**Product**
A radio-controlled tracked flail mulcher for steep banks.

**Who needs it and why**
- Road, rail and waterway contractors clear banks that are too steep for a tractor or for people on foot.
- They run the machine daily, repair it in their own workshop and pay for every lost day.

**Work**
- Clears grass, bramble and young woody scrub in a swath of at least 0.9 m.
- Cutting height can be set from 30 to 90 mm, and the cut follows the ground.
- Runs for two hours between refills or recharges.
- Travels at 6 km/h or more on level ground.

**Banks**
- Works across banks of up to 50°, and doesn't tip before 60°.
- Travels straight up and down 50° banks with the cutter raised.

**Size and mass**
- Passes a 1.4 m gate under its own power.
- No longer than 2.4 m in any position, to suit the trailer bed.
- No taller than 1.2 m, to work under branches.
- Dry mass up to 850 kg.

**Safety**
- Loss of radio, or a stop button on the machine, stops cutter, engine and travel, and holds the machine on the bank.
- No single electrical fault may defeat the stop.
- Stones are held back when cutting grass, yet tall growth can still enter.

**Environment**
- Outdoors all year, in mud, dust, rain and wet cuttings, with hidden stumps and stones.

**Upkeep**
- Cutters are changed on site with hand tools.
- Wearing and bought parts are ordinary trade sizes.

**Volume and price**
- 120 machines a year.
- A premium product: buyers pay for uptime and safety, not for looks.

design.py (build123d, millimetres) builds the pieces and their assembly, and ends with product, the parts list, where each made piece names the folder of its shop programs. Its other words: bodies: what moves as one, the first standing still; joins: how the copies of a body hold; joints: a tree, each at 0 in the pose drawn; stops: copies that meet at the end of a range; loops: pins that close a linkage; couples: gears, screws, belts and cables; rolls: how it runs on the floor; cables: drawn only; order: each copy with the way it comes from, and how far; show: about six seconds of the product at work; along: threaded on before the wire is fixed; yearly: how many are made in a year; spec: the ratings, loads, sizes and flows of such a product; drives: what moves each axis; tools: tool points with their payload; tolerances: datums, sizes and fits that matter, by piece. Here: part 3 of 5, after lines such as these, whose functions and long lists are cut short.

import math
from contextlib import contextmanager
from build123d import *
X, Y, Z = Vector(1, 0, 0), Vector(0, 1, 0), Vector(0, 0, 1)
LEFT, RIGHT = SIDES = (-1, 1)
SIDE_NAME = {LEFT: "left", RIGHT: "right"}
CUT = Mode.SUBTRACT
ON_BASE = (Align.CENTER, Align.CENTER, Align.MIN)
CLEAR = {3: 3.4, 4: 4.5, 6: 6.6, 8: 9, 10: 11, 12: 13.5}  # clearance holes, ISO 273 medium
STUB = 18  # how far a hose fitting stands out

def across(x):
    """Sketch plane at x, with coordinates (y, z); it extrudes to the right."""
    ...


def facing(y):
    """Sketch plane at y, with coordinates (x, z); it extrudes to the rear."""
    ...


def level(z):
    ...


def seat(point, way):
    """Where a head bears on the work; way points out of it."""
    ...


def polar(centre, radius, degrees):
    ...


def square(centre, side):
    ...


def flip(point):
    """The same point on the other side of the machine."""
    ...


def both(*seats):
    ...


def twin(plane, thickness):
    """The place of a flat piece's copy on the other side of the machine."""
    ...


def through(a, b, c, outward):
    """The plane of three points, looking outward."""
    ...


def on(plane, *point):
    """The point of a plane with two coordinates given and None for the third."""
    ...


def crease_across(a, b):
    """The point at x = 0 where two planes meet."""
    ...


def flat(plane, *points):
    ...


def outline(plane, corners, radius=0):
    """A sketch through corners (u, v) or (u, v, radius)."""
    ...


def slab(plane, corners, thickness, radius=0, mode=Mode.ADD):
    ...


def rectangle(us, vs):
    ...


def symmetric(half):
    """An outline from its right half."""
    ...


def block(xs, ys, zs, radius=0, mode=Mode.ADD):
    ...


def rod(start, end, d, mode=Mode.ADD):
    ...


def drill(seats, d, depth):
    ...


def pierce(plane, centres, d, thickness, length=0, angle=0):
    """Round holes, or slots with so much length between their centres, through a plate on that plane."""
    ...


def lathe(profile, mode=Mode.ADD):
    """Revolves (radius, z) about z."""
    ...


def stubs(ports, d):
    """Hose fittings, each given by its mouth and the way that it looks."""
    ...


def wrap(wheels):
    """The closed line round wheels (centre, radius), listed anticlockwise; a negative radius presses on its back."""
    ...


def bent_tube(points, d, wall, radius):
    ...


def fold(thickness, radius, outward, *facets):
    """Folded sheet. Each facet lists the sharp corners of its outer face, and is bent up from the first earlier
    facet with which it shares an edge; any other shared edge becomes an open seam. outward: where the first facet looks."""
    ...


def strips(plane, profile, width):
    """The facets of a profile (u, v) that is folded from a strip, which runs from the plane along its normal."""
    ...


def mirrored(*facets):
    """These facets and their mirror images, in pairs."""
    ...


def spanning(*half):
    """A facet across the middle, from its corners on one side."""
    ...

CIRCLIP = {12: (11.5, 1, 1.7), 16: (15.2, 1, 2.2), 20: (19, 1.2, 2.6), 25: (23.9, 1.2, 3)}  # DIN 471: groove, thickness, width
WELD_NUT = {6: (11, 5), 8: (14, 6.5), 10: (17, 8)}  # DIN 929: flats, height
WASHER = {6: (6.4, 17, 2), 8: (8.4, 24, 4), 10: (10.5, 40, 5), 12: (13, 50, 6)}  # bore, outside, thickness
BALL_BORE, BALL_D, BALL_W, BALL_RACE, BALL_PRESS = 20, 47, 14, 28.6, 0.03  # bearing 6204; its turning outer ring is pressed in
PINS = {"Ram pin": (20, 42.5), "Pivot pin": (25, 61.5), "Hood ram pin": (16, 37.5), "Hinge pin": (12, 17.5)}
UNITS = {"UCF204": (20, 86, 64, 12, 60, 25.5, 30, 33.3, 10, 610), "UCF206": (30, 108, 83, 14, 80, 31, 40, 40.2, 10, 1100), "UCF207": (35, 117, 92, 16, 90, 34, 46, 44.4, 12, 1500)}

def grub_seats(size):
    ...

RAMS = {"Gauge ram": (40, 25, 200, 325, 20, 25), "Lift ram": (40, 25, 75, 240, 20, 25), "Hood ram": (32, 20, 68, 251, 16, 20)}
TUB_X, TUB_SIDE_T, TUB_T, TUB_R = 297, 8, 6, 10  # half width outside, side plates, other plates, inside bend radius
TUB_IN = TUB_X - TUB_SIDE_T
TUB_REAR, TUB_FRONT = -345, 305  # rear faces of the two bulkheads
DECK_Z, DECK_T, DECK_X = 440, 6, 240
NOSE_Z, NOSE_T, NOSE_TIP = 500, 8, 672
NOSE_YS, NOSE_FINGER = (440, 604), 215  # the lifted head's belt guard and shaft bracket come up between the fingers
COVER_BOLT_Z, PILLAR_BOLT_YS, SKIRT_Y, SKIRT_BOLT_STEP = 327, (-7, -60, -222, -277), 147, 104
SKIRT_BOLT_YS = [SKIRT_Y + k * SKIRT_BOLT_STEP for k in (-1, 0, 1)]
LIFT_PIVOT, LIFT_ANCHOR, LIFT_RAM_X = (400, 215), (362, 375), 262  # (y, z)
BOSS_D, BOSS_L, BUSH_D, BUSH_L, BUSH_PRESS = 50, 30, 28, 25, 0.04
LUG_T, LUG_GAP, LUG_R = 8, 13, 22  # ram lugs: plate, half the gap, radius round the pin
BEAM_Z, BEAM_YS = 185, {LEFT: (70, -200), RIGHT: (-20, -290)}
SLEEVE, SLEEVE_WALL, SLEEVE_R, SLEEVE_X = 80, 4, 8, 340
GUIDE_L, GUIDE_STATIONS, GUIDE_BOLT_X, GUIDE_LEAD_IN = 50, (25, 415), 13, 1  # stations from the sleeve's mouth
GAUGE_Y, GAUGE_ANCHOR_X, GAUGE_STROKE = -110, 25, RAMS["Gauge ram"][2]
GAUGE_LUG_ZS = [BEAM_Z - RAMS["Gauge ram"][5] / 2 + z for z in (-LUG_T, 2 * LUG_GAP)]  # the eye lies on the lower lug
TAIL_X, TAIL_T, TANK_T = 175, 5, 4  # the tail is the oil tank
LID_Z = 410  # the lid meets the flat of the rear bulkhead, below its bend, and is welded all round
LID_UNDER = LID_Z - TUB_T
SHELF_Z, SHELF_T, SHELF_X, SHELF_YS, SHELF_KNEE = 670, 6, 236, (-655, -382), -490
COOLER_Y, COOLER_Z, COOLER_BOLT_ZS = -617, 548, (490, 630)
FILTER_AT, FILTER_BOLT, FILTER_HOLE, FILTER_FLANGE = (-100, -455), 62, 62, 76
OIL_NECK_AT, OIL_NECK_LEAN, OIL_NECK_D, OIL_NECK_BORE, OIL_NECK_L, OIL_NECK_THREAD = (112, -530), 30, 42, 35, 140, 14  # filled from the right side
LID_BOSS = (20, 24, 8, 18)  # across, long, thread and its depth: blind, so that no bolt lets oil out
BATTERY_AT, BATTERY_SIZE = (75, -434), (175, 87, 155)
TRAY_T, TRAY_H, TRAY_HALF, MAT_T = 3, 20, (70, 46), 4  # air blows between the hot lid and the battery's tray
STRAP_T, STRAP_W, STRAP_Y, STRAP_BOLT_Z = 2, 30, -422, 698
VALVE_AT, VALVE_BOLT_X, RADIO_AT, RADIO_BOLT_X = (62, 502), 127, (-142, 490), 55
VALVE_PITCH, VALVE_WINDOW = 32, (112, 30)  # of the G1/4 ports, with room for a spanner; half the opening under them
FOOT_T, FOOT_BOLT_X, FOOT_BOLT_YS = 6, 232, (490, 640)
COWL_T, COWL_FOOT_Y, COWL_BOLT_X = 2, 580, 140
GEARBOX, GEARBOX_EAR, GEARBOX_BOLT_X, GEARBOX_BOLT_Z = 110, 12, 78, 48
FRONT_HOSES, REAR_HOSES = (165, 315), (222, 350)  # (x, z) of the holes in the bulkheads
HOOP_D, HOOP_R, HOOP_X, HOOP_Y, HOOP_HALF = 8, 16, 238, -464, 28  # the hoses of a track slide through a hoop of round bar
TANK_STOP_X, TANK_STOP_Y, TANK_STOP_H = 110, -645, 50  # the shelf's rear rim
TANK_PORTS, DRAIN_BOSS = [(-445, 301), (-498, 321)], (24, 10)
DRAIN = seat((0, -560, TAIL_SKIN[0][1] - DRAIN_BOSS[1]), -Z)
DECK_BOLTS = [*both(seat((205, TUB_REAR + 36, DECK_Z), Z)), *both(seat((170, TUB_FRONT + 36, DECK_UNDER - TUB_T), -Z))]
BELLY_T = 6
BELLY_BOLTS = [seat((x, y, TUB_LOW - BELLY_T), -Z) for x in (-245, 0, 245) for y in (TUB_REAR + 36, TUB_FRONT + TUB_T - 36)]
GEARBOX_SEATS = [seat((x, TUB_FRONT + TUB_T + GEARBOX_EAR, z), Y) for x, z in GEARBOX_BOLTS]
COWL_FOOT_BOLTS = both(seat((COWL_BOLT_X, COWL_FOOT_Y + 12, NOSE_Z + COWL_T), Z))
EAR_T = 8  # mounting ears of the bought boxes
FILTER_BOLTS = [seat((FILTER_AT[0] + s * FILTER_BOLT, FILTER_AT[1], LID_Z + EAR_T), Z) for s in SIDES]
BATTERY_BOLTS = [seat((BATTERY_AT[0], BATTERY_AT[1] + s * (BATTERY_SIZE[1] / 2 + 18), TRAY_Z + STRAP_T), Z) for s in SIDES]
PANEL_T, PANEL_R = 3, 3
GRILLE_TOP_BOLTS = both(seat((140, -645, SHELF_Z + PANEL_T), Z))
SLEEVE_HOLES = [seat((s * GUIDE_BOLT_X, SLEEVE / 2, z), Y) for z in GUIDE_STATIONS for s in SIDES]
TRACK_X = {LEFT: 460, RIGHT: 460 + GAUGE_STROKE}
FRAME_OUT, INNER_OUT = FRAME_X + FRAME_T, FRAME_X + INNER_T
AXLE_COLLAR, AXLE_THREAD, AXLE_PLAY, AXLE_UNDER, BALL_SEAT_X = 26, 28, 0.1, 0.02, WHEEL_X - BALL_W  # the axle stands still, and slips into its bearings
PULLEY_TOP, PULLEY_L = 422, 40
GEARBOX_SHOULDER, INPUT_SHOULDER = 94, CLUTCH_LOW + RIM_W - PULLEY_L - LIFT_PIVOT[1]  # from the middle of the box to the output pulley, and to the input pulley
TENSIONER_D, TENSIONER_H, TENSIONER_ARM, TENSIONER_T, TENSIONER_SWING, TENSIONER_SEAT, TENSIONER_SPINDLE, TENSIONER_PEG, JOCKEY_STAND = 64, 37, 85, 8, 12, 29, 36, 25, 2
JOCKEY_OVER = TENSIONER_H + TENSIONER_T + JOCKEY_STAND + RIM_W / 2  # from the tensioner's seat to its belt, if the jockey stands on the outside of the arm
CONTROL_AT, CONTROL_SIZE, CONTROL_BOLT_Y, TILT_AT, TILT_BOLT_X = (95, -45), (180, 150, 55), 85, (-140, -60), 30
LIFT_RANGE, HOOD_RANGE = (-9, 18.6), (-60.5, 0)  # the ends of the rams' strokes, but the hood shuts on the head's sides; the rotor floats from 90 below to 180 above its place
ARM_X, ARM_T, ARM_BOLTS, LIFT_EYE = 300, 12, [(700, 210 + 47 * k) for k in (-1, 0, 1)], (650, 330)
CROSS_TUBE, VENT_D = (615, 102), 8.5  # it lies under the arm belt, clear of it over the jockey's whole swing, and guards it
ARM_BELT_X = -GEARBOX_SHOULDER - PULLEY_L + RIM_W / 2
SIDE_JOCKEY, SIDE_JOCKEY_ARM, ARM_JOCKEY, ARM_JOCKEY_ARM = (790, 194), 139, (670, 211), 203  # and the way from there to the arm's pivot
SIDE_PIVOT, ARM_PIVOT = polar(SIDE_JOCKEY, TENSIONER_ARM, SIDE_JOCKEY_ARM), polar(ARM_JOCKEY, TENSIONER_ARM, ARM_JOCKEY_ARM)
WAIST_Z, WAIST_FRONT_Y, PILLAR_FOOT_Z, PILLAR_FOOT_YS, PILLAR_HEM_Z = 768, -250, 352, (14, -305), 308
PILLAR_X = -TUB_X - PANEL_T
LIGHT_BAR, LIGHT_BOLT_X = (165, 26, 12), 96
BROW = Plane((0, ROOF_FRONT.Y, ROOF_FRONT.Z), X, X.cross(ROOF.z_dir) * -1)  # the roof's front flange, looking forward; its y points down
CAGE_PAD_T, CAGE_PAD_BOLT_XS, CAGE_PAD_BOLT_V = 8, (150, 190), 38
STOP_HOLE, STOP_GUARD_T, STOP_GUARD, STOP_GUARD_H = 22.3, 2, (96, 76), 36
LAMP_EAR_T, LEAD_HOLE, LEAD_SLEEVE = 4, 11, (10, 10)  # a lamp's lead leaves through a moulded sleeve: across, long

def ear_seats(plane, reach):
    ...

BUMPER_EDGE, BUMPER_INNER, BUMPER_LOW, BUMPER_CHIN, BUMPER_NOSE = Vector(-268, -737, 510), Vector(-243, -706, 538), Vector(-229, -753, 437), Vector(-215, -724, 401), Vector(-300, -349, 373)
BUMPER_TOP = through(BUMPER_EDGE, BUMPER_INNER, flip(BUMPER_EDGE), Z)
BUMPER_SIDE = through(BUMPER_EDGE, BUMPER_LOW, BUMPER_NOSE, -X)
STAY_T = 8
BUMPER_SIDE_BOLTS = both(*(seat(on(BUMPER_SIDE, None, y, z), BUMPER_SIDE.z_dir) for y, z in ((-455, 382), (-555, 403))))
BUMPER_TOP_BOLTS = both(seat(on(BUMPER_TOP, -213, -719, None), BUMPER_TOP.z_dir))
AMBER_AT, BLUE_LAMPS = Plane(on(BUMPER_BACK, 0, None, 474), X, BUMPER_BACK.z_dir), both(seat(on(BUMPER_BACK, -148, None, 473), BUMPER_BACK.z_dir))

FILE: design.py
AMBER_SCREWS = ear_seats(AMBER_AT, LIGHT_BOLT_X)
BLUE_D, BLUE_THREAD = 30, 22


def make_bumper():
    ledge = through(BUMPER_EDGE, BUMPER_NOSE, BUMPER_INNER, Z)
    with BuildPart() as bumper:
        fold(PANEL_T, PANEL_R, -Y, spanning(BUMPER_EDGE, BUMPER_LOW), spanning(BUMPER_EDGE, BUMPER_INNER), spanning(BUMPER_LOW, BUMPER_CHIN),
             *mirrored([BUMPER_EDGE, BUMPER_LOW, on(BUMPER_SIDE, None, -420, 345), on(BUMPER_SIDE, None, BUMPER_NOSE.Y, 342), BUMPER_NOSE],
                       [BUMPER_EDGE, BUMPER_NOSE + (BUMPER_EDGE - BUMPER_NOSE) * 0.04, on(ledge, -268, -430, None), BUMPER_INNER]))
        drill(BUMPER_SIDE_BOLTS, CLEAR[8], PANEL_T)
        drill(BUMPER_TOP_BOLTS, CLEAR[6], PANEL_T)
        drill(AMBER_SCREWS, CLEAR[4], LAMP_EAR_T + PANEL_T)
        drill([AMBER_AT], LEAD_HOLE, PANEL_T)
        drill(BLUE_LAMPS, BLUE_THREAD + 0.3, PANEL_T)
    return bumper.part


STAY = BUMPER_SIDE.offset(-PANEL_T - STAY_T)


def make_bumper_stay():
    with BuildPart() as stay:
        corners = flat(STAY, *(on(STAY, None, y, z) for y, z in ((TUB_REAR, 338), (-420, 350), (-580, 392), (-580, 440), (TUB_REAR, 368))))
        slab(Plane.XY, corners, STAY_T)
        pierce(Plane.XY, flat(STAY, *(s.origin for s in BUMPER_SIDE_BOLTS[:2])), 8, STAY_T)
    return stay.part


GRILLE_HIGH, GRILLE_LOW = Vector(-223, -668, 653), Vector(-239, -698, 546)
GRILLE = Plane(on(through(GRILLE_HIGH, GRILLE_LOW, flip(GRILLE_LOW), -Y), 0, None, 600), X, through(GRILLE_HIGH, GRILLE_LOW, flip(GRILLE_LOW), -Y).z_dir)
GRILLE_WINDOWS = [[(-122, 42), (0, 2), (122, 42)], *([(s * 196, 33), (s * 202, -30), (s * 30, -26)] for s in SIDES)]
GRILLE_SLOT_X, GRILLE_SLOT_Z, MESH_T, MESH_HOLE, MESH_PITCH = 176, 552, 1, 6, 9


def make_grille():
    top = on(GRILLE, 0, None, SHELF_Z + PANEL_T)
    foot_plane = BUMPER_TOP.offset(-PANEL_T)
    knee = crease_across(GRILLE, foot_plane)
    edge = lambda z: GRILLE_LOW + (GRILLE_HIGH - GRILLE_LOW) * ((z - GRILLE_LOW.Z) / (GRILLE_HIGH.Z - GRILLE_LOW.Z))
    wing = through(GRILLE_HIGH, GRILLE_LOW, GRILLE_LOW + Y, -X)
    slot = on(GRILLE, -GRILLE_SLOT_X, None, GRILLE_SLOT_Z)
    heel, toe = X * -GRILLE_SLOT_X + knee, on(foot_plane, 0, -730, None)
    outer = edge(knee.Z)
    with BuildPart() as grille:
        fold(PANEL_T, PANEL_R, -Y, spanning(slot, heel, outer, edge(top.Z)), spanning(*(top + Vector(*p) for p in ((-190, 0), (-190, 31), (-TANK_STOP_X - 8, 31), (-TANK_STOP_X - 8, 15)))),
             *mirrored([edge(660), on(wing, None, -557, 660), on(wing, None, -577, 625), on(wing, None, -560, 550), on(wing, None, -505, 500), on(wing, None, -600, 522), edge(552)],
                       [heel, X * -232 + knee, X * -232 + toe, X * -GRILLE_SLOT_X + toe]))
        for window in GRILLE_WINDOWS:
            slab(GRILLE.offset(-PANEL_T), window, PANEL_T, 2, CUT)
        drill(GRILLE_TOP_BOLTS, CLEAR[6], PANEL_T)
        drill(BUMPER_TOP_BOLTS, CLEAR[6], 2 * PANEL_T)
    return grille.part


def make_grille_mesh():
    def open_at(p, window):
        return len({(b[0] - a[0]) * (p[1] - a[1]) > (b[1] - a[1]) * (p[0] - a[0]) for a, b in zip(window, window[1:] + window[:1])}) == 1

    grid = [((i + j % 2 / 2) * MESH_PITCH, j * MESH_PITCH * math.sqrt(3) / 2) for i in range(-23, 23) for j in range(-4, 6)]
    with BuildPart() as mesh:
        block((-212, 212), (-42, 54), (0, MESH_T), 4)
        pierce(Plane.XY, [p for p in grid if any(open_at(p, window) for window in GRILLE_WINDOWS)], MESH_HOLE, MESH_T)
    return mesh.part


SKIRT_HALF, SKIRT_KNEE, SKIRT_TOP = 127, 352, (254, 422)


def make_skirt():
    """For the right side, about its middle."""
    with BuildPart() as skirt:
        fold(PANEL_T, PANEL_R, X, *strips(facing(SKIRT_HALF), [(-PILLAR_X, PILLAR_HEM_Z), (-PILLAR_X, SKIRT_KNEE), SKIRT_TOP], 2 * SKIRT_HALF))
        pierce(across(TUB_X), [(y - SKIRT_Y, COVER_BOLT_Z) for y in SKIRT_BOLT_YS], CLEAR[8], PANEL_T)
    return skirt.part


TANK_PAD = (4, 44, 25)  # foam on each rim of the shelf, as it is squeezed; it takes up the scatter of the moulding
TANK_WALL, TANK_R, TANK_TOP, TANK_FRONT, TANK_X, TANK_BACK_X, TANK_KNEE = 5, 16, 868, -390, SHELF_X - SHELF_T - TANK_PAD[0], 178, -490
TANK_SIDE = [(TANK_FRONT, SHELF_Z), (-622, SHELF_Z), (-636, 705), (-578, TANK_TOP), (TANK_FRONT, TANK_TOP)]
TANK_PLAN = symmetric([(TANK_X, TANK_FRONT + 30), (TANK_X, TANK_KNEE), (TANK_BACK_X, -600), (TANK_BACK_X, -700)])
NECK = Plane((0, -587, 765), X, (0, *polar((0, 0), 1, 122)))
NECK_BORE, NECK_BLEND, FILLER_L, PICK_UP_HOLE = 44, 3, 20, 20
NECK_D, NECK_L, NECK_THREAD, NECK_PITCH, CAP_D, CAP_H, PICK_UP = 64, 76, 16, 4, 80, 38, Vector(-110, -458, TANK_TOP)
PICK_UP_DROP, PICK_UP_REACH, PICK_UP_WEIGHT = -40, 130, (18, 36)  # the pipe's cross leg; the hose's leg on the floor; its weight, across and long


def tank_body(inset):
    """The tank's outside, or its inside when inset by the wall."""
    with BuildPart() as body:
        extrude(offset(outline(across(-TANK_X), TANK_SIDE), -inset, kind=Kind.INTERSECTION, mode=Mode.PRIVATE) if inset else outline(across(-TANK_X), TANK_SIDE), 2 * TANK_X, dir=X)
        plan = outline(level(SHELF_Z), TANK_PLAN)
        extrude(offset(plan, -inset, kind=Kind.INTERSECTION, mode=Mode.PRIVATE) if inset else plan, TANK_TOP - SHELF_Z, dir=Z, mode=Mode.INTERSECT)
        fillet(body.edges(), TANK_R - inset)
        rod(NECK.origin, NECK.offset(NECK_L - inset).origin, NECK_D - 2 * inset)
        fillet(body.edges().filter_by(GeomType.ELLIPSE).filter_by(lambda edge: abs(edge.center().X) <= NECK_D / 2), NECK_BLEND + inset)
    return body.part


def make_fuel_tank():
    with BuildPart() as tank:
        add(tank_body(0))
        add(tank_body(TANK_WALL), mode=CUT)
        drill([NECK.offset(NECK_L)], NECK_BORE, TANK_WALL + 1)
        drill([seat(PICK_UP, Z)], PICK_UP_HOLE, TANK_WALL + 1)
    return tank.part


def make_filler():
    """Threaded ring that is spin-welded onto the neck."""
    bore, spigot = NECK_BORE / 2 - 3, NECK_BORE / 2 - 0.1
    with BuildPart() as filler:
        lathe([(bore, -TANK_WALL), (spigot, -TANK_WALL), (spigot, 0), (NECK_D / 2, 0), (NECK_D / 2, FILLER_L), (bore, FILLER_L)])
    return filler.part


def make_fuel_cap():
    with BuildPart() as cap:
        lathe([(NECK_D / 2, -NECK_THREAD), (NECK_D / 2 + 1, -NECK_THREAD), (NECK_D / 2 + 1, 8 - CAP_H), (CAP_D / 2 - 4, 8 - CAP_H), (CAP_D / 2 - 4, -14), (CAP_D / 2, -12), (CAP_D / 2, 5), (CAP_D / 2 - 3, 8), (22, 8), (20, 6), (0, 6), (0, 0), (NECK_D / 2, 0)])
        with PolarLocations(CAP_D / 2 + 1, 14):
            Cylinder(4, 30, mode=CUT)
    return cap.part


def make_pick_up():
    """Its pipe is bent to the middle of the tank, where the hose hangs."""
    hole = PICK_UP_HOLE / 2
    with BuildPart() as pick_up:
        lathe([(0, 14), (9, 14), (9, 3), (14, 3), (14, 0), (hole, 0), (hole, -TANK_WALL - 0.5), (hole + 0.7, -TANK_WALL - 0.5), (hole - 1, -12), (0, -12)])
        bent_tube([Z * -10, Z * PICK_UP_DROP, (-PICK_UP.X, 0, PICK_UP_DROP), (-PICK_UP.X, 0, PICK_UP_DROP - 28)], 8, 1, 16)
    return pick_up.part


def make_pick_up_hose():
    """Limp, with a weight on its end: it follows the petrol to whichever side is lowest."""
    x, top, low = -PICK_UP.X, PICK_UP_DROP - 28, SHELF_Z + TANK_WALL + PICK_UP_WEIGHT[0] / 2 + 0.1 - TANK_TOP
    end = Vector(x + PICK_UP_REACH, 0, low)
    with BuildPart() as hose:
        bent_tube([(x, 0, top), (x, 0, low), end], 9, 1.5, 60)
        rod(end, end + X * PICK_UP_WEIGHT[1], PICK_UP_WEIGHT[0])
        rod(end, end + X * PICK_UP_WEIGHT[1], 6, CUT)
    return hose.part


def make_tank_strap():
    x, low, top = SHELF_X + STRAP_T, STRAP_BOLT_Z - 16, TANK_TOP + STRAP_T
    with BuildPart() as strap:
        fold(STRAP_T, 12, -X, *strips(facing(STRAP_Y + STRAP_W / 2), [(-x, low), (-x, top), (x, top), (x, low)], STRAP_W))
        pierce(across(-x), [(STRAP_Y, STRAP_BOLT_Z)], CLEAR[6], 2 * x, 6, 90)  # it is pulled down onto the tank, then clamped
    return strap.part


def make_tank_pad():
    with BuildPart() as pad:
        Box(*TANK_PAD, align=ON_BASE)
    return pad.part


CAGE_D, CAGE_WALL, CAGE_R = 35, 3, 105
RAIL_KNEE, RAIL_FRONT = Vector(-272, -38, 977), Vector(-272, 540, 718)
RAIL_END = BROW.from_local_coords((-230, 32, CAGE_PAD_T / 2))
RAIL = [RAIL_END, RAIL_KNEE, RAIL_FRONT, Vector(RAIL_FRONT.X, RAIL_FRONT.Y, NOSE_Z + FOOT_T)]
KNEE_BACK, KNEE_AHEAD = ((p - RAIL_KNEE).normalized() for p in (RAIL_END, RAIL_FRONT))
KNEE_WAY = (KNEE_AHEAD - KNEE_BACK).normalized()
KNEE_MID = RAIL_KNEE + (KNEE_BACK + KNEE_AHEAD).normalized() * CAGE_R * (1 / math.sin(math.radians(KNEE_BACK.get_angle(KNEE_AHEAD) / 2)) - 1)
BAR_BEND, BAR_SHORT, BAR_NOTCH = Vector(-150, -6, 1031), 6, 35.5  # the bar's ends stop short of the rails' axes, and are notched to sit on them
BAR = spanning(RAIL_KNEE + (BAR_BEND - RAIL_KNEE).normalized() * BAR_SHORT, BAR_BEND)
BAR_NOTCHES = both(seat(KNEE_MID + KNEE_WAY * CAGE_D, KNEE_WAY))
GUSSET = through(RAIL_KNEE, BAR_BEND, RAIL_END, Z).offset(CAGE_D / 2)  # x along the top bar
GUSSET_T, STRUT_T, CAGE_TAB_T = 5, 8, 4
BEACON_AT, BEACON_D, BEACON_H, BEACON_BOLT_X, BEACON_TAB_Z = (0, 72), 100, 42, 30, BAR_BEND.Z - CAGE_D / 2 - CAGE_TAB_T
BEACON_BOLTS = both(seat((72, 32, BEACON_TAB_Z - PANEL_T), -Z))
BEACON_SCREWS = both(seat((BEACON_BOLT_X, BEACON_AT[1], BEACON_TAB_Z - PANEL_T), -Z))
COWL_RIDGE = Vector(-150, 344, 911)
COWL_TAB = through(RAIL_KNEE, RAIL_FRONT, COWL_RIDGE, Z)  # x along the rail
COWL_SIDE = COWL_TAB.offset(COWL_T)
COWL_INWARD = 1 if COWL_TAB.y_dir.X > 0 else -1
COWL_BOLT_AT, COWL_BOLT_IN = (370, 490), 42  # along the rail from its knee, and in from its axis
COWL_BOLTS = both(*(Plane(COWL_SIDE.location * Pos(s, COWL_INWARD * COWL_BOLT_IN, 0)) for s in COWL_BOLT_AT))


def make_cage_rail(side):
    with BuildPart() as rail:
        bent_tube(RAIL if side == LEFT else [flip(p) for p in RAIL], CAGE_D, CAGE_WALL, CAGE_R)
    return rail.part


def make_top_bar():
    with BuildPart() as bar:
        bent_tube(BAR, CAGE_D, CAGE_WALL, CAGE_R)
        drill(BAR_NOTCHES, BAR_NOTCH, 2 * CAGE_D)
    return bar.part


def make_gusset():
    rear = Vector(flat(GUSSET, RAIL_END)[0]).normalized()
    corners = [(-4, 0), (112, 0), tuple(rear * 50 + Vector(95, 0))[:2], tuple(rear * 105)[:2]]
    with BuildPart() as gusset:
        slab(Plane.XY, [(corners[0][0], -6 * rear.Y), (corners[1][0], -6 * rear.Y), corners[2], (corners[3][0] - 6, corners[3][1])], GUSSET_T, 8)
        pierce(Plane.XY, [(52, 42 * rear.Y)], 18, GUSSET_T, 22)
    return gusset.part


def make_cage_pad():
    with BuildPart() as pad:
        slab(Plane.XY, [(-132, 6), (-244, 6), (-274, 64), (-132, 64)], CAGE_PAD_T, 4)
        pierce(Plane.XY, flat(BROW, RAIL_END), CAGE_D + 1.5, CAGE_PAD_T)
        pierce(Plane.XY, [(-x, CAGE_PAD_BOLT_V) for x in CAGE_PAD_BOLT_XS], CLEAR[8], CAGE_PAD_T)
    return pad.part

def make_cage_foot():
    with BuildPart() as foot:
        block((-TUB_X, -FOOT_BOLT_X + 17), (FOOT_BOLT_YS[0] - 18, NOSE_TIP), (0, FOOT_T), 8)
        pierce(Plane.XY, [(-FOOT_BOLT_X, y) for y in FOOT_BOLT_YS], CLEAR[8], FOOT_T)
        pierce(Plane.XY, [(RAIL_FRONT.X, RAIL_FRONT.Y)], 10, FOOT_T)  # drains the tube
    return foot.part


def make_cage_strut():
    post, foot = RAIL_FRONT.Y + CAGE_D / 2, NOSE_Z + FOOT_T
    with BuildPart() as strut:
        slab(across(0), [(post, 605), (630, foot), (NOSE_TIP - 4, foot), (NOSE_TIP - 4, foot + 30, 8), (post, 645)], STRUT_T)
    return strut.part


def make_cowl_tab():
    with BuildPart() as tab:
        block((COWL_BOLT_AT[0] - 20, COWL_BOLT_AT[1] + 20), sorted(COWL_INWARD * v for v in (CAGE_D / 2, COWL_BOLT_IN + 16)), (0, CAGE_TAB_T), 3)
        pierce(Plane.XY, [(s, COWL_INWARD * COWL_BOLT_IN) for s in COWL_BOLT_AT], CLEAR[8], CAGE_TAB_T)
    return tab.part


def make_beacon_tab():
    with BuildPart() as tab:
        slab(level(BEACON_TAB_Z), symmetric([(92, -16), (92, 48), (54, 48), (54, 16)]), CAGE_TAB_T, 4)
        drill(BEACON_BOLTS, CLEAR[8], PANEL_T + CAGE_TAB_T)
    return tab.part


def make_beacon_bracket():
    z, (rear, front) = BEACON_TAB_Z, (16, 126)
    with BuildPart() as bracket:
        fold(PANEL_T, PANEL_R, Z, spanning((-105, rear, z), (-105, front, z)), *mirrored([(-105, rear, z), (-105, front, z), (-195, front - 40, z - 62), (-195, rear + 10, z - 62)]))
        drill(BEACON_BOLTS, CLEAR[8], PANEL_T)
        drill(BEACON_SCREWS, CLEAR[6], PANEL_T)
        pierce(level(z - PANEL_T), [BEACON_AT], LEAD_HOLE, PANEL_T)
    return bracket.part


def make_cowl():
    ridge, rear, brow = (on(COWL_SIDE, x, y, None) for x, y in ((-150, 344), (-168, 226), (-226, 496)))
    hem = [COWL_SIDE.from_local_coords((s, COWL_INWARD * (CAGE_D / 2 + 5))) for s in (200, 585)]
    chin = Vector(-170, COWL_FOOT_Y, NOSE_Z + COWL_T)
    with BuildPart() as cowl:
        fold(COWL_T, 2, Z, spanning(ridge, brow), spanning(rear, ridge), spanning(brow, chin), spanning(chin, chin + Y * (NOSE_YS[1] - 2 - COWL_FOOT_Y)),
             *mirrored([ridge, brow, hem[1], hem[0], rear]))
        drill(COWL_BOLTS, CLEAR[8], COWL_T)
        drill(COWL_FOOT_BOLTS, CLEAR[6], COWL_T)
    return cowl.part


def make_stop_guard():
    x, y = (s / 2 for s in STOP_GUARD)
    with BuildPart() as guard:
        fold(STOP_GUARD_T, 2, -Z, [(u, v, 0) for u, v in rectangle((-x, x), (-y, y))], [(u, y, w) for u, w in rectangle((-x, x), (0, STOP_GUARD_H))],
             *([(s * x, v, w) for v, w in ((-y, 0), (y, 0), (y, STOP_GUARD_H), (0, STOP_GUARD_H), (-y, 14))] for s in SIDES))
        pierce(Plane.XY, [(0, 0)], STOP_HOLE, STOP_GUARD_T)
    return guard.part


# ---------------------------------------------------------------- oil service and electrics

COOLER_MOUNT = (9, 24, 4)  # rubber washers between the cooler and the tail sides, as they are squeezed
COOLER_SIZE, FAN_R, FAN_Y = (2 * (TAIL_X - COOLER_MOUNT[2]), 45, 214), 92, 42  # the blades' place ahead of the core's middle
BOARD_SIZE, BOARD_T, BOARD_HOLES, BOARD_HOLE, BOARD_Z, BOX_WALL = (156, 132), 1.6, (84, 120), 3.2, 12, 3
BOARD_SCREWS = [(a * BOARD_HOLES[0] / 2, b * BOARD_HOLES[1] / 2) for a in SIDES for b in SIDES]
FUSE_AT, FUSE_PEG = (-43, -49), 2.4  # the peg of the ATO fuse holder
LID_SCREWS = [(a * (CONTROL_SIZE[0] / 2 - 6), b * (CONTROL_SIZE[1] / 2 - 6)) for a in SIDES for b in SIDES]
LID_T, BOX_LEAD_Z, PLUG_X, PLUG_TOP = 4, 38, 62, 26
BOX_LEADS = [22 * k - 55 for k in range(6)]  # along each end; from each plug of the board a short lead goes to the socket in the wall
BOX_SOCKET, BOX_SOCKET_DEEP, LOOM_PLUG = (138, 30, 8), 6, (132, 24, 20)  # wide, high, long; each wire leaves the plug through a seal of its own
LOOM_PLUG_X = CONTROL_SIZE[0] / 2 + BOX_SOCKET[2] - BOX_SOCKET_DEEP
COOLER_OUTLET, *COOLER_INLETS = (seat((-146, COOLER_SIZE[1] / 2 + STUB, z), Y) for z in (-90, -35, 0, 35))  # two passes; the return, and the case of each pump
FILTER_HEAD, FILTER_INTAKE, FILTER_CAN, FILTER_THREAD = (100, 96, 60), 140, (93, 140), (25.4, 2.117, 14)  # the intake's depth; the element and its 1-12 UNF thread
INTAKE_D, INTAKE_WALL, INTAKE_NECK, INTAKE_BEND, INTAKE_TURN = 35, 2, 40, 45, -30  # the intake pipe; how far down its elbow is, its angle, and the way that it points
INTAKE_WAY = (-Z).rotate(Axis.Y, -INTAKE_BEND).rotate(Axis.Z, INTAKE_TURN)
FILTER_OUTLETS = {name: seat((x, 65, 40 + STUB), Z) for name, x in ((LEFT, -36), ("service", 0), (RIGHT, 36))}  # G1/2
FILTER_INLET = seat((-36, -FILTER_HEAD[1] / 2 - STUB, 46), -Y)
OIL_NECK = Plane((*OIL_NECK_AT, LID_Z), Y, Z.rotate(Axis.Y, OIL_NECK_LEAN))
VALVE_PORTS = [[seat((VALVE_PITCH * (k - 3), s * VALVE_PITCH / 2, -14), -Z) for s in SIDES] for k in range(7)]  # G1/4


SOCKET_L = 10


def socket(x, y, z, d=15):
    """A keyed round socket on a rear face."""
    rod((x, y, z), (x, y - SOCKET_L, z), d)
    block((x - 1, x + 1), (y - SOCKET_L, y), (z, z + d / 2 + 1))


def eared_box(size, ears, bolt, radius=6):
    """A bought box on z = 0 with two mounting ears."""
    block((-size[0] / 2, size[0] / 2), (-size[1] / 2, size[1] / 2), (0, size[2]), radius)
    extrude(Face(wrap([(p, 1.4 * bolt) for p in ears])), EAR_T, dir=Z)
    pierce(Plane.XY, ears, CLEAR[bolt], EAR_T)


def make_oil_cooler():
    """Core, shroud and fan motor, about the middle of the core."""
    w, deep, h = (s / 2 for s in COOLER_SIZE)
    with BuildPart() as cooler:
        block((-w, w), (-deep, deep), (-h, h))
        for k in range(-8, 9):
            block((-w + 40, w - 40), (-deep, deep), (11.5 * k - 2.5, 11.5 * k + 2.5), mode=CUT)
        rod(Y * deep, Y * (FAN_Y + 18), 2 * FAN_R + 14)
        rod(Y * deep, Y * (FAN_Y + 18), 2 * FAN_R + 6, CUT)
        with BuildSketch(facing(FAN_Y + 18)) as guard:
            for r in range(FAN_R + 7, 36, -10):
                Circle(r)
                Circle(r - 3, mode=CUT)
        extrude(guard.sketch, -3)
        for angle in (45, 135):
            slab(Plane(Y * (FAN_Y + 18), (math.cos(math.radians(angle)), 0, math.sin(math.radians(angle))), Y), rectangle((-FAN_R - 7, FAN_R + 7), (-6, 6)), 5)
        rod(Y * (FAN_Y + 14), Y * (FAN_Y + 54), 70)
        stubs([COOLER_OUTLET], 25)
        stubs(COOLER_INLETS, 18)
        drill([seat(Y * (FAN_Y + 14), -Y)], 10.1, 30)
        drill([seat((s * w, 0, z - COOLER_Z), X * s) for s in SIDES for z in COOLER_BOLT_ZS], 8, 16)
    return cooler.part


def make_fan():
    with BuildPart() as blade:
        with Locations(Location(((FAN_R + 24) / 2, 0, 0), (28, 0, 0))):
            Box(FAN_R - 28, 36, 2)
    with BuildPart() as fan:
        Cylinder(34, 22)
        rod(Z * 0, Z * 43.8, 10)
        with PolarLocations(0, 7):
            add(blade.part)
    return fan.part


def make_oil_filter():
    """The head stays on the tank; its intake ends low in the middle of the tank, where it stays under oil on any bank."""
    wide, deep, high = FILTER_HEAD
    elbow, reach = Z * -INTAKE_NECK, (FILTER_INTAKE - INTAKE_NECK) / math.cos(math.radians(INTAKE_BEND))
    with BuildPart() as head:
        eared_box(FILTER_HEAD, [(s * FILTER_BOLT, 0) for s in SIDES], 8, 10)
        block((-wide / 2, wide / 2), (0, 80), (0, 40), 10)
        rod(Z * 0, Z * EAR_T, FILTER_FLANGE)  # with its O-ring
        bent_tube([Z * 0, elbow, elbow + INTAKE_WAY * reach], INTAKE_D, INTAKE_WALL, INTAKE_D)
        rod(Z * high, Z * (high + FILTER_THREAD[2]), FILTER_THREAD[0])
        stubs([*FILTER_OUTLETS.values(), FILTER_INLET], 25)
    return head.part


def make_filter_element():
    """Spins off upward by 15, and comes out to the left."""
    r, high = FILTER_CAN[0] / 2, FILTER_CAN[1]
    with BuildPart() as can:
        lathe([(0, 0), (r, 0, 2), (r, high, 10), (0, high)])
        drill([seat(Z * 0, -Z)], FILTER_THREAD[0], FILTER_THREAD[2] + 2)
    return can.part


def make_oil_neck():
    with BuildPart() as neck:
        rod(Z * -OIL_NECK_D, Z * OIL_NECK_L, OIL_NECK_D)
        rod(Z * -OIL_NECK_D, Z * OIL_NECK_L, OIL_NECK_BORE, CUT)
        split(bisect_by=Plane.XY.rotated((-OIL_NECK_LEAN, 0, 0)), keep=Keep.TOP)
    return neck.part


def make_oil_cap():
    r = OIL_NECK_D / 2
    with BuildPart() as cap:
        lathe([(r, -OIL_NECK_THREAD + 2), (r + 5, -OIL_NECK_THREAD + 2), (r + 5, 16, 4), (0, 16), (0, 0), (r, 0)])
        rod(Z * 0, Z * (-OIL_NECK_L - 70), 4)  # dipstick
    return cap.part


def make_valve_block():
    with BuildPart() as valves:
        eared_box((230, 70, 60), [(s * VALVE_BOLT_X, 0) for s in SIDES], 8)
        for k in range(5):
            for y in (-17, 17):
                rod((42 * (k - 2), y, 60), (42 * (k - 2), y, 105), 30)  # solenoid coils
        socket(88, -35, 32, 24)
        stubs([port for pair in VALVE_PORTS for port in pair], 17)
    return valves.part


def make_receiver():
    with BuildPart() as receiver:
        eared_box((90, 70, 40), [(s * RADIO_BOLT_X, 0) for s in SIDES], 6)
        rod((30, -20, 40), (30, -20, 150), 10)  # aerial
        socket(0, -35, 22)
    return receiver.part


def make_tilt_sensor():
    with BuildPart() as sensor:
        eared_box((42, 46, 24), [(s * TILT_BOLT_X, 0) for s in SIDES], 6)
        socket(0, -23, 12)
    return sensor.part


POSTS = {s: Vector(s * 65, 20, BATTERY_SIZE[2] + 10) for s in SIDES}  # the tops of the M6 terminals, plus on the right
SWITCH_LUG_T, SWITCH_STUD, SWITCH_FUSED = 4, seat((8, 78, 4), Y), seat((-10, 74, -12), Y)


def make_battery_switch():
    """Isolator that stands on the plus terminal, with a stud for the starter and a fused outlet for the controls."""
    with BuildPart() as switch:
        block((-10, 10), (-10, 30), (0, SWITCH_LUG_T), 4)
        block((-20, 20), (28, 68), (-22, 18), 5)
        pierce(Plane.XY, [(0, 0)], CLEAR[6], SWITCH_LUG_T)
        rod((0, 48, -2), (44, 48, -2), 30)  # knob
        for outlet, d in ((SWITCH_STUD, 16), (SWITCH_FUSED, 10)):
            rod(outlet.origin, outlet.offset(-12).origin, d)
    return switch.part


def make_battery():
    w, deep, h = BATTERY_SIZE
    with BuildPart() as battery:
        block((-w / 2, w / 2), (-deep / 2, deep / 2), (0, h), 5)
        fillet(battery.edges().group_by(Axis.Z)[-1], 3)
        for s in SIDES:
            rod(POSTS[s] - Z * 10, POSTS[s], 16)
            drill([seat(POSTS[s], Z)], 6, 12)
            block(sorted((s * (STRAP_W / 2 + 0.2), s * (STRAP_W / 2 + 6))), (-deep / 2 + 8, deep / 2 - 8), (h, h + 4))
    return battery.part


BATTERY_STRAP_Y, BATTERY_STRAP_R, BATTERY_PAD_T = (BATTERY_SIZE[1] + STRAP_T + 1) / 2, 4, 3  # the pad as it is squeezed
BATTERY_STRAP = [(0, *p) for p in symmetric([(BATTERY_STRAP_Y + 28, STRAP_T / 2), (BATTERY_STRAP_Y, STRAP_T / 2), (BATTERY_STRAP_Y, MAT_T + BATTERY_SIZE[2] + BATTERY_PAD_T + STRAP_T / 2)])]


def make_battery_strap():
    with BuildPart() as strap:
        with BuildLine() as path:
            FilletPolyline(*BATTERY_STRAP, radius=BATTERY_STRAP_R)
        with BuildSketch(Plane(BATTERY_STRAP[0], X, Y)) as section:
            Rectangle(STRAP_W, STRAP_T)
        sweep(section.sketch, path.wire())
        pierce(Plane.XY, [(0, s.origin.Y - BATTERY_AT[1]) for s in BATTERY_BOLTS], CLEAR[8], STRAP_T)
    return strap.part


def make_battery_pad():
    with BuildPart() as pad:
        Box(STRAP_W, BATTERY_SIZE[1] - 12, BATTERY_PAD_T, align=ON_BASE)
    return pad.part


def make_battery_mat():
    with BuildPart() as mat:
        Box(2 * (TRAY_HALF[0] - 6), BATTERY_SIZE[1], MAT_T, align=ON_BASE)
    return mat.part


def loom_outline(wide, high):
    """Of a loom plug or its socket; one corner is cut off, so that it goes in one way only."""
    return [(-wide / 2, -high / 2, 3), (wide / 2, -high / 2, 3), (wide / 2, high / 2 - 5), (wide / 2 - 5, high / 2), (-wide / 2, high / 2, 3)]


def box_end(side, x):
    return Plane((side * x, 0, BOX_LEAD_Z), Y * side, X * side)


def make_loom_plug():
    with BuildPart() as plug:
        slab(Plane.XY, loom_outline(*LOOM_PLUG[:2]), LOOM_PLUG[2])
        Hole(CLEAR[4] / 2)
    return plug.part


def make_control_box():
    x, y, h = CONTROL_SIZE[0] / 2, CONTROL_SIZE[1] / 2, CONTROL_SIZE[2]
    with BuildPart() as box:
        eared_box(CONTROL_SIZE, [(0, s * CONTROL_BOLT_Y) for s in SIDES], 6)
        block((BOX_WALL - x, x - BOX_WALL), (BOX_WALL - y, y - BOX_WALL), (BOX_WALL, h), 4, CUT)
        for p in LID_SCREWS:
            rod((*p, BOX_WALL), (*p, h), 10)
        for p in BOARD_SCREWS:
            rod((*p, BOX_WALL), (*p, BOARD_Z), 7)
        for s in SIDES:
            slab(box_end(s, x), loom_outline(*BOX_SOCKET[:2]), BOX_SOCKET[2])
            slab(box_end(s, x - BOX_WALL - 3), loom_outline(BOX_SOCKET[0] - 12, LOOM_PLUG[1]), 3)
            slab(box_end(s, LOOM_PLUG_X), loom_outline(LOOM_PLUG[0] + 0.4, LOOM_PLUG[1] + 0.4), BOX_SOCKET_DEEP, mode=CUT)
            drill([box_end(s, LOOM_PLUG_X)], 4, 7)
        drill([seat((*p, h), Z) for p in LID_SCREWS], 4, 14)
        drill([seat((*p, BOARD_Z), Z) for p in BOARD_SCREWS], 3, 9)
    return box.part


def make_control_lid():
    x, y = CONTROL_SIZE[0] / 2, CONTROL_SIZE[1] / 2
    with BuildPart() as lid:
        block((-x, x), (-y, y), (0, LID_T), 6)
        pierce(Plane.XY, LID_SCREWS, CLEAR[4], LID_T)
    return lid.part


def make_control_board():
    x, y = (s / 2 for s in BOARD_SIZE)
    with BuildPart() as board:
        block((-x, x), (-y, y), (0, BOARD_T))
        pierce(Plane.XY, BOARD_SCREWS, BOARD_HOLE, BOARD_T)
        pierce(Plane.XY, [FUSE_AT], FUSE_PEG, BOARD_T)
    return board.part


def make_light_bar(amber=False):
    """The red ones show a row of lenses; the amber one has a cross of ribs."""
    length, width, height = LIGHT_BAR
    with BuildPart() as lamp:
        block((-length / 2, length / 2), (-width / 2, width / 2), (0, height), 10)
        fillet(lamp.edges().group_by(Axis.Z)[-1], 5)
        if amber:
            block((-2, 2), (5 - width / 2, width / 2 - 5), (0, height + 1))
            block((8 - length / 2, length / 2 - 8), (-1.5, 1.5), (0, height + 1))
        else:
            with Locations(Z * (height - 2)), GridLocations(16, 0, 9, 1):
                Sphere(4.5)
        extrude(Face(wrap([((s * LIGHT_BOLT_X, 0), 8) for s in SIDES])), LAMP_EAR_T, dir=Z)
        pierce(Plane.XY, [(s * LIGHT_BOLT_X, 0) for s in SIDES], CLEAR[4], LAMP_EAR_T)
        rod(Z * 0, Z * -LEAD_SLEEVE[1], LEAD_SLEEVE[0])
    return lamp.part


def make_blue_lamp():
    with BuildPart() as lamp:
        lathe([(0, -24), (BLUE_THREAD / 2, -24), (BLUE_THREAD / 2, 0), (BLUE_D / 2, 0), (BLUE_D / 2, 3), (10, 6), (0, 7)])
    return lamp.part


def make_beacon():
    with BuildPart() as beacon:
        lathe([(0, 0), (BEACON_D / 2 - 4, 0), (BEACON_D / 2, 8), (BEACON_D / 2, BEACON_H - 7), (BEACON_D / 2 + 1, BEACON_H - 7), (BEACON_D / 2 + 1, BEACON_H - 3), (BEACON_D / 2 - 6, BEACON_H), (0, BEACON_H)])
        drill([seat((s * BEACON_BOLT_X, 0, 0), -Z) for s in SIDES], 6, 14)
        rod(Z * 0, Z * -LEAD_SLEEVE[1], LEAD_SLEEVE[0])
    return beacon.part


# Emergency stop button, to its data sheet; z = 0 on the panel.
STOP_D, STOP_COLLAR, STOP_COLLAR_H, STOP_BODY_L, STOP_STEM = 22, 29.5, 11, 13, 18
STOP_HEAD, STOP_HEAD_H, STOP_RISE, STOP_TRAVEL = 40, 19, 39, 5
STOP_PANEL, STOP_NUT, STOP_NUT_H = 2, 29, 6  # the panel that the ring is drawn for
STOP_DEEP, STOP_COUPLING, STOP_BLOCK_W, STOP_BLOCK_L, STOP_SCREW = 47, 6, 10, 38, 5.5


def make_stop_body():
    with BuildPart() as body:
        rod(Z * 0, Z * STOP_COLLAR_H, STOP_COLLAR)
        fillet(body.edges().group_by(Axis.Z)[-1], 1.2)
        rod(Z * 0, Z * -STOP_BODY_L, STOP_D)
        drill([level(STOP_COLLAR_H)], STOP_STEM + 0.3, STOP_TRAVEL + 1)  # the head's stem slides here
    return body.part


def make_stop_head():
    with BuildPart() as head:
        rod(Z * (STOP_RISE - STOP_HEAD_H), Z * STOP_RISE, STOP_HEAD)
        fillet(head.edges().group_by(Axis.Z)[-1], STOP_HEAD_H / 2)
        fillet(head.edges().group_by(Axis.Z)[0], 1.5)
        rod(Z * (STOP_COLLAR_H - 0.8), Z * (STOP_RISE - 3), STOP_STEM)
        with BuildSketch(level(STOP_RISE)):  # arrows that show the way to turn
            for angle in (0, 120, 240):
                SlotArc(CenterArc((0, 0), 7.6, angle, 60), 1.4)
                with Locations(Location(polar((0, 0), 7.6, angle), angle + 30)):
                    RegularPolygon(2.8, 3)
        extrude(amount=-0.7, mode=CUT)
    return head.part


def make_stop_nut():
    with BuildPart() as nut:
        with Locations(Z * (-STOP_PANEL - STOP_NUT_H / 2)):
            Cylinder(STOP_NUT / 2, STOP_NUT_H)
            with PolarLocations(STOP_NUT / 2, 12):
                Cylinder(1.5, STOP_NUT_H, mode=CUT)
            Cylinder(STOP_D / 2, STOP_NUT_H, mode=CUT)
    return nut.part


def make_stop_contacts():
    half, top = STOP_COLLAR / 2, -STOP_BODY_L - STOP_COUPLING
    with BuildPart() as contacts:
        block((-half, half), (-half, half), (top, -STOP_BODY_L), 2)
        with Locations(Z * -STOP_DEEP), GridLocations(STOP_BLOCK_W, 0, 2, 1):
            Box(STOP_BLOCK_W - 0.3, STOP_BLOCK_L, STOP_DEEP + top, align=ON_BASE)
        with Locations(Z * (8 - STOP_DEEP)), GridLocations(STOP_BLOCK_W, STOP_BLOCK_L, 2, 2):
            Box(4.5, 12, 4.5, mode=CUT)  # the wires go in at the blocks' ends
        with Locations(Z * -STOP_DEEP), GridLocations(STOP_BLOCK_W, STOP_BLOCK_L - 10, 2, 2):
            Cylinder(STOP_SCREW / 2, 2, mode=CUT)  # sunk terminal screws
            Box(STOP_SCREW - 1, 1, 3.6, mode=CUT)
    return contacts.part

# ---------------------------------------------------------------- where each copy goes, in the order of assembly

PLACES, BODIES, JOINS, ORDER, JOINTS = {}, {"chassis": []}, [], [], []
bench = [("chassis", ORDER)]  # the body and the list of steps that are being worked on
HOME, TENSIONERS = Plane.XY, []


def copy(name, place, body=None):
    PLACES.setdefault(name, []).append(place.location if isinstance(place, Plane) else place)
    label = f"{name}-{len(PLACES[name])}"
    BODIES.setdefault(body or bench[-1][0], []).append(label)
    return label


def step(labels, way=None, travel=None, **more):
    bench[-1][1].append({"put": list(labels), **({"from": Vector(way).normalized(), "travel": travel} if way is not None else {}), **more})
    return labels


def put(name, place, way=None, travel=None, body=None, **more):
    return step([copy(name, place, body)], way, travel, **more)[0]


@contextmanager
def group(name, way=None, travel=None, body=None, **more):
    """What is put together aside, and then goes in as one."""
    bench.append((body or bench[-1][0], []))
    yield
    steps = bench.pop()[1]
    ORDER.append({"group": name, "steps": steps})
    step([f"@{name}"], way, travel, **more)


def join(kind, first, *others):
    JOINS.extend([first, other, kind] for other in others)
    return first


def weld(first, *others):
    return join("weld", first, *others)  # MIG fillets


def fasten(name, length, seats, body=None, travel=None):
    """Screws in their seats; those that point the same way go in at one step."""
    ways = {}
    for place in seats:
        ways.setdefault(tuple(round(v, 4) for v in place.z_dir), []).append(copy(name, place, body))
    for way, labels in ways.items():
        step(labels, way, travel or length + 4)


def bolts(d, length, seats, body=None, travel=None):
    fasten(f"Bolt M{d}x{length}", length, seats, body, travel)


def weld_nuts(plate, d, seats, behind):
    """On the back of a plate that is too thin for a thread; behind: how far from the bolts' seats."""
    for place in seats:
        weld(put(f"Weld nut M{d}", seat(place.offset(-behind).origin, -place.z_dir), -place.z_dir, 12), plate)


def lamp_screws(seats):
    fasten("Screw M4x12", 12, seats)
    for place in seats:
        put("Lock nut M4", seat(place.offset(-LAMP_EAR_T - PANEL_T).origin, -place.z_dir), -place.z_dir, 10)


def grommet(name, place, plate):
    join("snap", put(name, place, -place.z_dir, 12), plate)


def pin(name, place, body=None):
    d, grip = PINS[name]
    label = put(name, place, place.z_dir, grip + 10, body)
    join("snap", put(f"Circlip {d}", place.offset(-grip - CIRCLIP[d][1] - 0.05), -place.z_dir, 10, body), label)


def end_bolt(d, length, place, body=None, travel=10):
    """A bolt on a thick washer; on a shaft's end it draws the hub against the shoulder."""
    put(f"Washer M{d}", place, place.z_dir, travel, body)
    bolts(d, length, [place.offset(WASHER[d][2])], body, travel + length)


def hinge(name, fixed, place, axis=X, **more):
    JOINTS.append({"name": name, "type": "hinge", "on": fixed, "moves": name, "at": Vector(place), "axis": axis, **more})


def slide(name, fixed, place, axis, travel):
    JOINTS.append({"name": name, "type": "slide", "on": fixed, "moves": name, "at": Vector(place), "axis": axis, "range": list(travel)})


def plate_at(side, x, thickness):
    """For a flat piece that reaches from x to x + thickness on that side."""
    return Pos(min(side * x, side * (x + thickness)), 0, 0)


def shaft_at(x, centre, way, key=Z):
    return Plane((x, *centre), key, X * way)


def ram_at(x, start, end, ports):
    way = Vector(0, *end) - Vector(0, *start)
    return Plane((x, *start), way, way.cross(ports)), way.length


def fit_ram(name, place, length, barrel_body, rod_body, way, travel):
    return step([copy(f"{name} barrel", place, barrel_body), copy(f"{name} rod", place.location * Pos(length - RAMS[name][3], 0, 0), rod_body)], way, travel)


def fit_tensioner(belt, pivot, jockey, way, beside=False, **how):
    """A sprung arm on its seat at pivot, which looks that way, with its jockey toward the given point."""
    fixed, arm, turning = bench[-1][0], f"{belt} tensioner", f"{belt} jockey"
    reach = Vector(jockey) - Vector(pivot)
    place = Plane(pivot, reach - way * reach.dot(way), way)
    faces = [Plane(place.from_local_coords((TENSIONER_ARM, 0, z)), place.x_dir, way * s) for z, s in ((TENSIONER_H + TENSIONER_T, 1), (TENSIONER_H, -1))]
    hub, head = faces[::-1] if beside else faces
    with group(arm, **(how or {"way": way, "travel": 60})):
        pair = step([copy("Tensioner base", place), copy("Tensioner arm", place, arm)])
        wheel = step([copy("Jockey hub", hub, arm), copy("Jockey wheel", hub.offset(JOCKEY_STAND), turning)], hub.z_dir, 50)[1]
        bolts(12, 25, [head], arm)
    bolts(12, 40, [place.offset(TENSIONER_SEAT)], travel=64)
    TENSIONERS.append((arm, turning, fixed, place, hub, pair))
    return wheel


def fit_unit(size, place, turning):
    """A flanged bearing unit, bolted on and locked to its shaft."""
    _, _, spacing, flange, _, _, _, _, bolt, _ = UNITS[size]
    step([copy(f"{size} housing", place), copy(f"{size} inner ring", place, turning)], place.z_dir, 100)
    bolts(bolt, 30 if size == "UCF207" else 25, [Plane(place.location * Pos(*p, flange)) for p in square((0, 0), spacing)])
    fasten("Grub screw", 6, [Plane(place.location * s.location) for s in grub_seats(size)], turning)


def fit_wheel(name, kind, place, turning, way):
    rings = {end: Plane(place.origin + place.z_dir * end * BALL_SEAT_X, place.x_dir, place.z_dir * end) for end in SIDES}
    with group(turning, way, 170):
        wheel = put(name, place, body=turning)
        for end in SIDES:
            if end == RIGHT:
                put(f"{kind} axle", place, place.z_dir, 130)
            join("press", step([copy("Bearing inner ring", rings[end]), copy("Bearing outer ring", rings[end], turning)], rings[end].z_dir, 35)[1], wheel)
        for ring in rings.values():
            put(f"{kind} spacer", ring.offset(BALL_W), ring.z_dir, 20)
    return wheel


# The welded chassis.
INTO_TUB = [Z * 25, Y * 20, Z * 220]  # past the flange of the rear bulkhead
with group("chassis"):
    tub_left = put("Tub side", plate_at(LEFT, TUB_IN, TUB_SIDE_T))
    sleeve_places = {y: Plane((s * SLEEVE_X, y, BEAM_Z), Y * -s, X * -s) for s in SIDES for y in BEAM_YS[s]}
    sleeves = {y: weld(put("Gauge sleeve", place, X, 700), tub_left) for y, place in sleeve_places.items()}
    for way, z in zip(SIDES, GAUGE_LUG_ZS):
        weld(put("Gauge anchor", Pos(0, 0, z), Z * way, 60), sleeves[BEAM_YS[LEFT][1]], sleeves[BEAM_YS[RIGHT][0]])
    with group("rear bulkhead", -Y, 80):
        rear_bulkhead = weld(put("Rear bulkhead", HOME), tub_left)
        weld_nuts(rear_bulkhead, 8, BELLY_BOLTS[::2], BELLY_T + TUB_T)
        weld_nuts(rear_bulkhead, 10, DECK_BOLTS[:2], DECK_T + TUB_T)
    with group("front bulkhead", Y, 250):
        front_bulkhead = weld(put("Front bulkhead", HOME), tub_left)
        weld_nuts(front_bulkhead, 8, BELLY_BOLTS[1::2], BELLY_T + TUB_T)
        weld_nuts(front_bulkhead, 10, GEARBOX_SEATS, GEARBOX_EAR + TUB_T)
        for side in SIDES:
            for x in (LIFT_RAM_X + LUG_GAP, LIFT_RAM_X - LUG_GAP - LUG_T):
                weld(put("Lift anchor", plate_at(side, x, LUG_T), Y, 100), front_bulkhead)
    tub_right = weld(put("Tub side", plate_at(RIGHT, TUB_IN, TUB_SIDE_T), X, 60), rear_bulkhead, front_bulkhead, *sleeves.values())
    tub_bosses = {}
    for side, plate in zip(SIDES, (tub_left, tub_right)):
        tub_bosses[side] = weld(put("Pivot boss", shaft_at(side * TUB_X, LIFT_PIVOT, -side), X * -side, 40), plate)
    GUIDE_BOLTS = {y: [Plane(place.location * s.location).offset(WELD_NUT[10][1]) for s in SLEEVE_HOLES] for y, place in sleeve_places.items()}
    for y, seats in GUIDE_BOLTS.items():
        weld(sleeves[y], *step([copy("Weld nut M10", place.offset(-WELD_NUT[10][1])) for place in seats], path=INTO_TUB))
    weld(put("Nose plate", HOME, Z, 20), tub_left, tub_right)
    tail_skin = weld(put("Tail skin", HOME, -Y, 20), rear_bulkhead)
    weld(put("Drain boss", DRAIN.offset(-DRAIN_BOSS[1]), -Z, 20), tail_skin)
    tail_sides = [weld(put("Tail side", plate_at(s, TAIL_X, TAIL_T), X * s, 20), rear_bulkhead, tail_skin) for s in SIDES]
    for side, plate in zip(SIDES, tail_sides):
        for port in TANK_PORTS:
            weld(put("Drain boss", shaft_at(side * (TAIL_X - DRAIN_BOSS[1]), port, side), X * -side, 20), plate)
        weld(put("Hose hoop", Plane((0, (1 - side) * HOOP_Y, 0), X * side, Z), X * side, 20), plate)
    with group("oil tank lid", Z, 280):
        lid = weld(put("Oil tank lid", HOME), rear_bulkhead, tail_skin, *tail_sides)
        for place in FILTER_BOLTS:
            weld(put("Lid boss", Pos(place.origin.X, place.origin.Y, LID_UNDER - LID_BOSS[1]), -Z, 20), lid)
    with group("battery tray", Z, 260):
        tray = weld(put("Battery tray", Pos(*BATTERY_AT, LID_Z)), lid)
        weld_nuts(tray, 8, BATTERY_BOLTS, STRAP_T + TRAY_T)
    weld(put("Oil filler neck", OIL_NECK, OIL_NECK.z_dir, 20), lid)
    shelf = weld(put("Tank shelf", HOME, Z, 20), *tail_sides)
    for place in (STAY, twin(STAY, STAY_T)):
        weld(put("Bumper stay", place, -Y, 20), rear_bulkhead)
fasten("Tank plug", 16, [DRAIN, *both(*(seat((TAIL_X + TAIL_T, *p), X) for p in TANK_PORTS))])
grommet("Large grommet", seat((FRONT_HOSES[0], TUB_FRONT, FRONT_HOSES[1]), Y), front_bulkhead)
for side in SIDES:
    grommet("Large grommet", seat((side * REAR_HOSES[0], TUB_REAR, REAR_HOSES[1]), Y), rear_bulkhead)
put("Oil filter", Pos(*FILTER_AT, LID_Z), path=[Z * (INTAKE_NECK - TUB_T / 2), INTAKE_WAY * -150, Z * 15, Y * 60, Z * 25, Y * 100, Z * 170])
bolts(8, 25, FILTER_BOLTS, travel=290)

# Lift frame, rams and gearbox.
BUSH_BACK = (BOSS_L - BUSH_L) / 2
for side in SIDES:
    join("press", put("Pivot bush", shaft_at(side * (TUB_X - BUSH_BACK), LIFT_PIVOT, -side), X * side, 35), tub_bosses[side])
GEARBOX_AT = Vector(0, *LIFT_PIVOT)
with group("gearbox", Y, 200):
    gearbox, gearbox_in, gearbox_out = step([copy("Gearbox", Pos(GEARBOX_AT)), copy("Gearbox shaft", Pos(GEARBOX_AT), "gearbox input"), copy("Gearbox output shaft", shaft_at(0, LIFT_PIVOT, LEFT), "gearbox output")])
    top = GEARBOX_AT + Z * (INPUT_SHOULDER + PULLEY_L)
    input_pulley = put("Drive pulley", Plane(top, X, -Z), Z, 50, "gearbox input")
    end_bolt(10, 25, seat(top, Z), "gearbox input")
bolts(10, 30, GEARBOX_SEATS, travel=360)
output_pulley = put("Drive pulley", shaft_at(-GEARBOX_SHOULDER - PULLEY_L, LIFT_PIVOT, RIGHT), -X, 50, "gearbox output")
end_bolt(10, 25, shaft_at(-GEARBOX_SHOULDER - PULLEY_L, LIFT_PIVOT, LEFT), "gearbox output")
hinge("gearbox input", "chassis", GEARBOX_AT, Z)
hinge("gearbox output", "chassis", GEARBOX_AT)
hinge("lift", "chassis", GEARBOX_AT, range=list(LIFT_RANGE))
LOOPS, lift_rams, RAM_PLACES = [], {}, {}
for side in SIDES:
    name, x = f"{SIDE_NAME[side]} lift ram", side * LIFT_RAM_X
    place, length = ram_at(x, LIFT_ANCHOR, LIFT_EYE, X * -side)
    RAM_PLACES[name] = place
    lift_rams[side] = fit_ram("Lift ram", place, length, name, f"{name} rod", place.x_dir, 80)
    pin("Ram pin", shaft_at(x + side * (LUG_GAP + LUG_T), LIFT_ANCHOR, side))
    hinge(name, "chassis", place.origin, range=[-10, 20])
    slide(f"{name} rod", name, place.origin, place.x_dir, (RAMS["Lift ram"][3] - length, RAMS["Lift ram"][3] + RAMS["Lift ram"][2] - length))
    LOOPS.append({"between": [f"{name} rod", "lift"], "at": [x, *LIFT_EYE], "axis": X})
with group("lift frame", Y, 400, "lift"):
    cross_tube = put("Cross tube", Plane((-ARM_X, *CROSS_TUBE), -Y, X))
    arm_bosses = {}
    for side in SIDES:
        for x in (LIFT_RAM_X - LUG_GAP - LUG_T, LIFT_RAM_X + LUG_GAP):
            weld(put("Lift lug", plate_at(side, x, LUG_T), Y + Z, 80), cross_tube)
        arm = weld(put("Lift arm", plate_at(side, ARM_X, ARM_T), X * side, 20), cross_tube)
        arm_bosses[side] = weld(put("Pivot boss", shaft_at(side * (TUB_X + 1), LIFT_PIVOT, side), X * side, 30), arm)
    weld(put("Jockey bracket", Pos(ARM_BELT_X - JOCKEY_OVER - ARM_T, 0, 0), Z - Y, 40), cross_tube)
    for side in SIDES:
        join("press", put("Pivot bush", shaft_at(side * (TUB_X + 1 + BUSH_BACK), LIFT_PIVOT, side), X * side, 35), arm_bosses[side])
    arm_jockey = fit_tensioner("arm", (ARM_BELT_X - JOCKEY_OVER, *ARM_PIVOT), (0, *ARM_JOCKEY), X)
for side in SIDES:
    pin("Pivot pin", shaft_at(side * (TUB_X + 1 + BOSS_L), LIFT_PIVOT, side))
    pin("Ram pin", shaft_at(side * (LIFT_RAM_X + LUG_GAP + LUG_T), LIFT_EYE, side), "lift")

# Track units.
COUPLES, STOPS, DRIVES, tracks = [], [], [], {}
PLATE_FACES = {-1: -INNER_OUT, 1: FRAME_OUT}
for side in SIDES:
    for y in BEAM_YS[side]:
        for station in reversed(GUIDE_STATIONS):
            put("Guide bush", sleeve_places[y].offset(station), X * side, station + GUIDE_L)
        step([copy("Bolt M10x16", place) for place in GUIDE_BOLTS[y]], path=INTO_TUB)
gauge_rams = {}
for side in SIDES:
    place = RAM_PLACES[f"{SIDE_NAME[side]} gauge"] = Plane((side * GAUGE_ANCHOR_X, GAUGE_Y, BEAM_Z), X * side, Y * -side)
    with group(f"{SIDE_NAME[side]} gauge ram", X * side, 340):
        gauge_rams[side] = fit_ram("Gauge ram", place, RAMS["Gauge ram"][3] + TRACK_X[side] - TRACK_X[LEFT], "chassis", f"{SIDE_NAME[side]} gauge", None, None)
        put("Shim ring", Pos(side * GAUGE_ANCHOR_X, GAUGE_Y, BEAM_Z + RAMS["Gauge ram"][5] / 2), Z, 20)
    pin("Ram pin", seat((side * GAUGE_ANCHOR_X, GAUGE_Y, GAUGE_LUG_ZS[1] + LUG_T), Z))
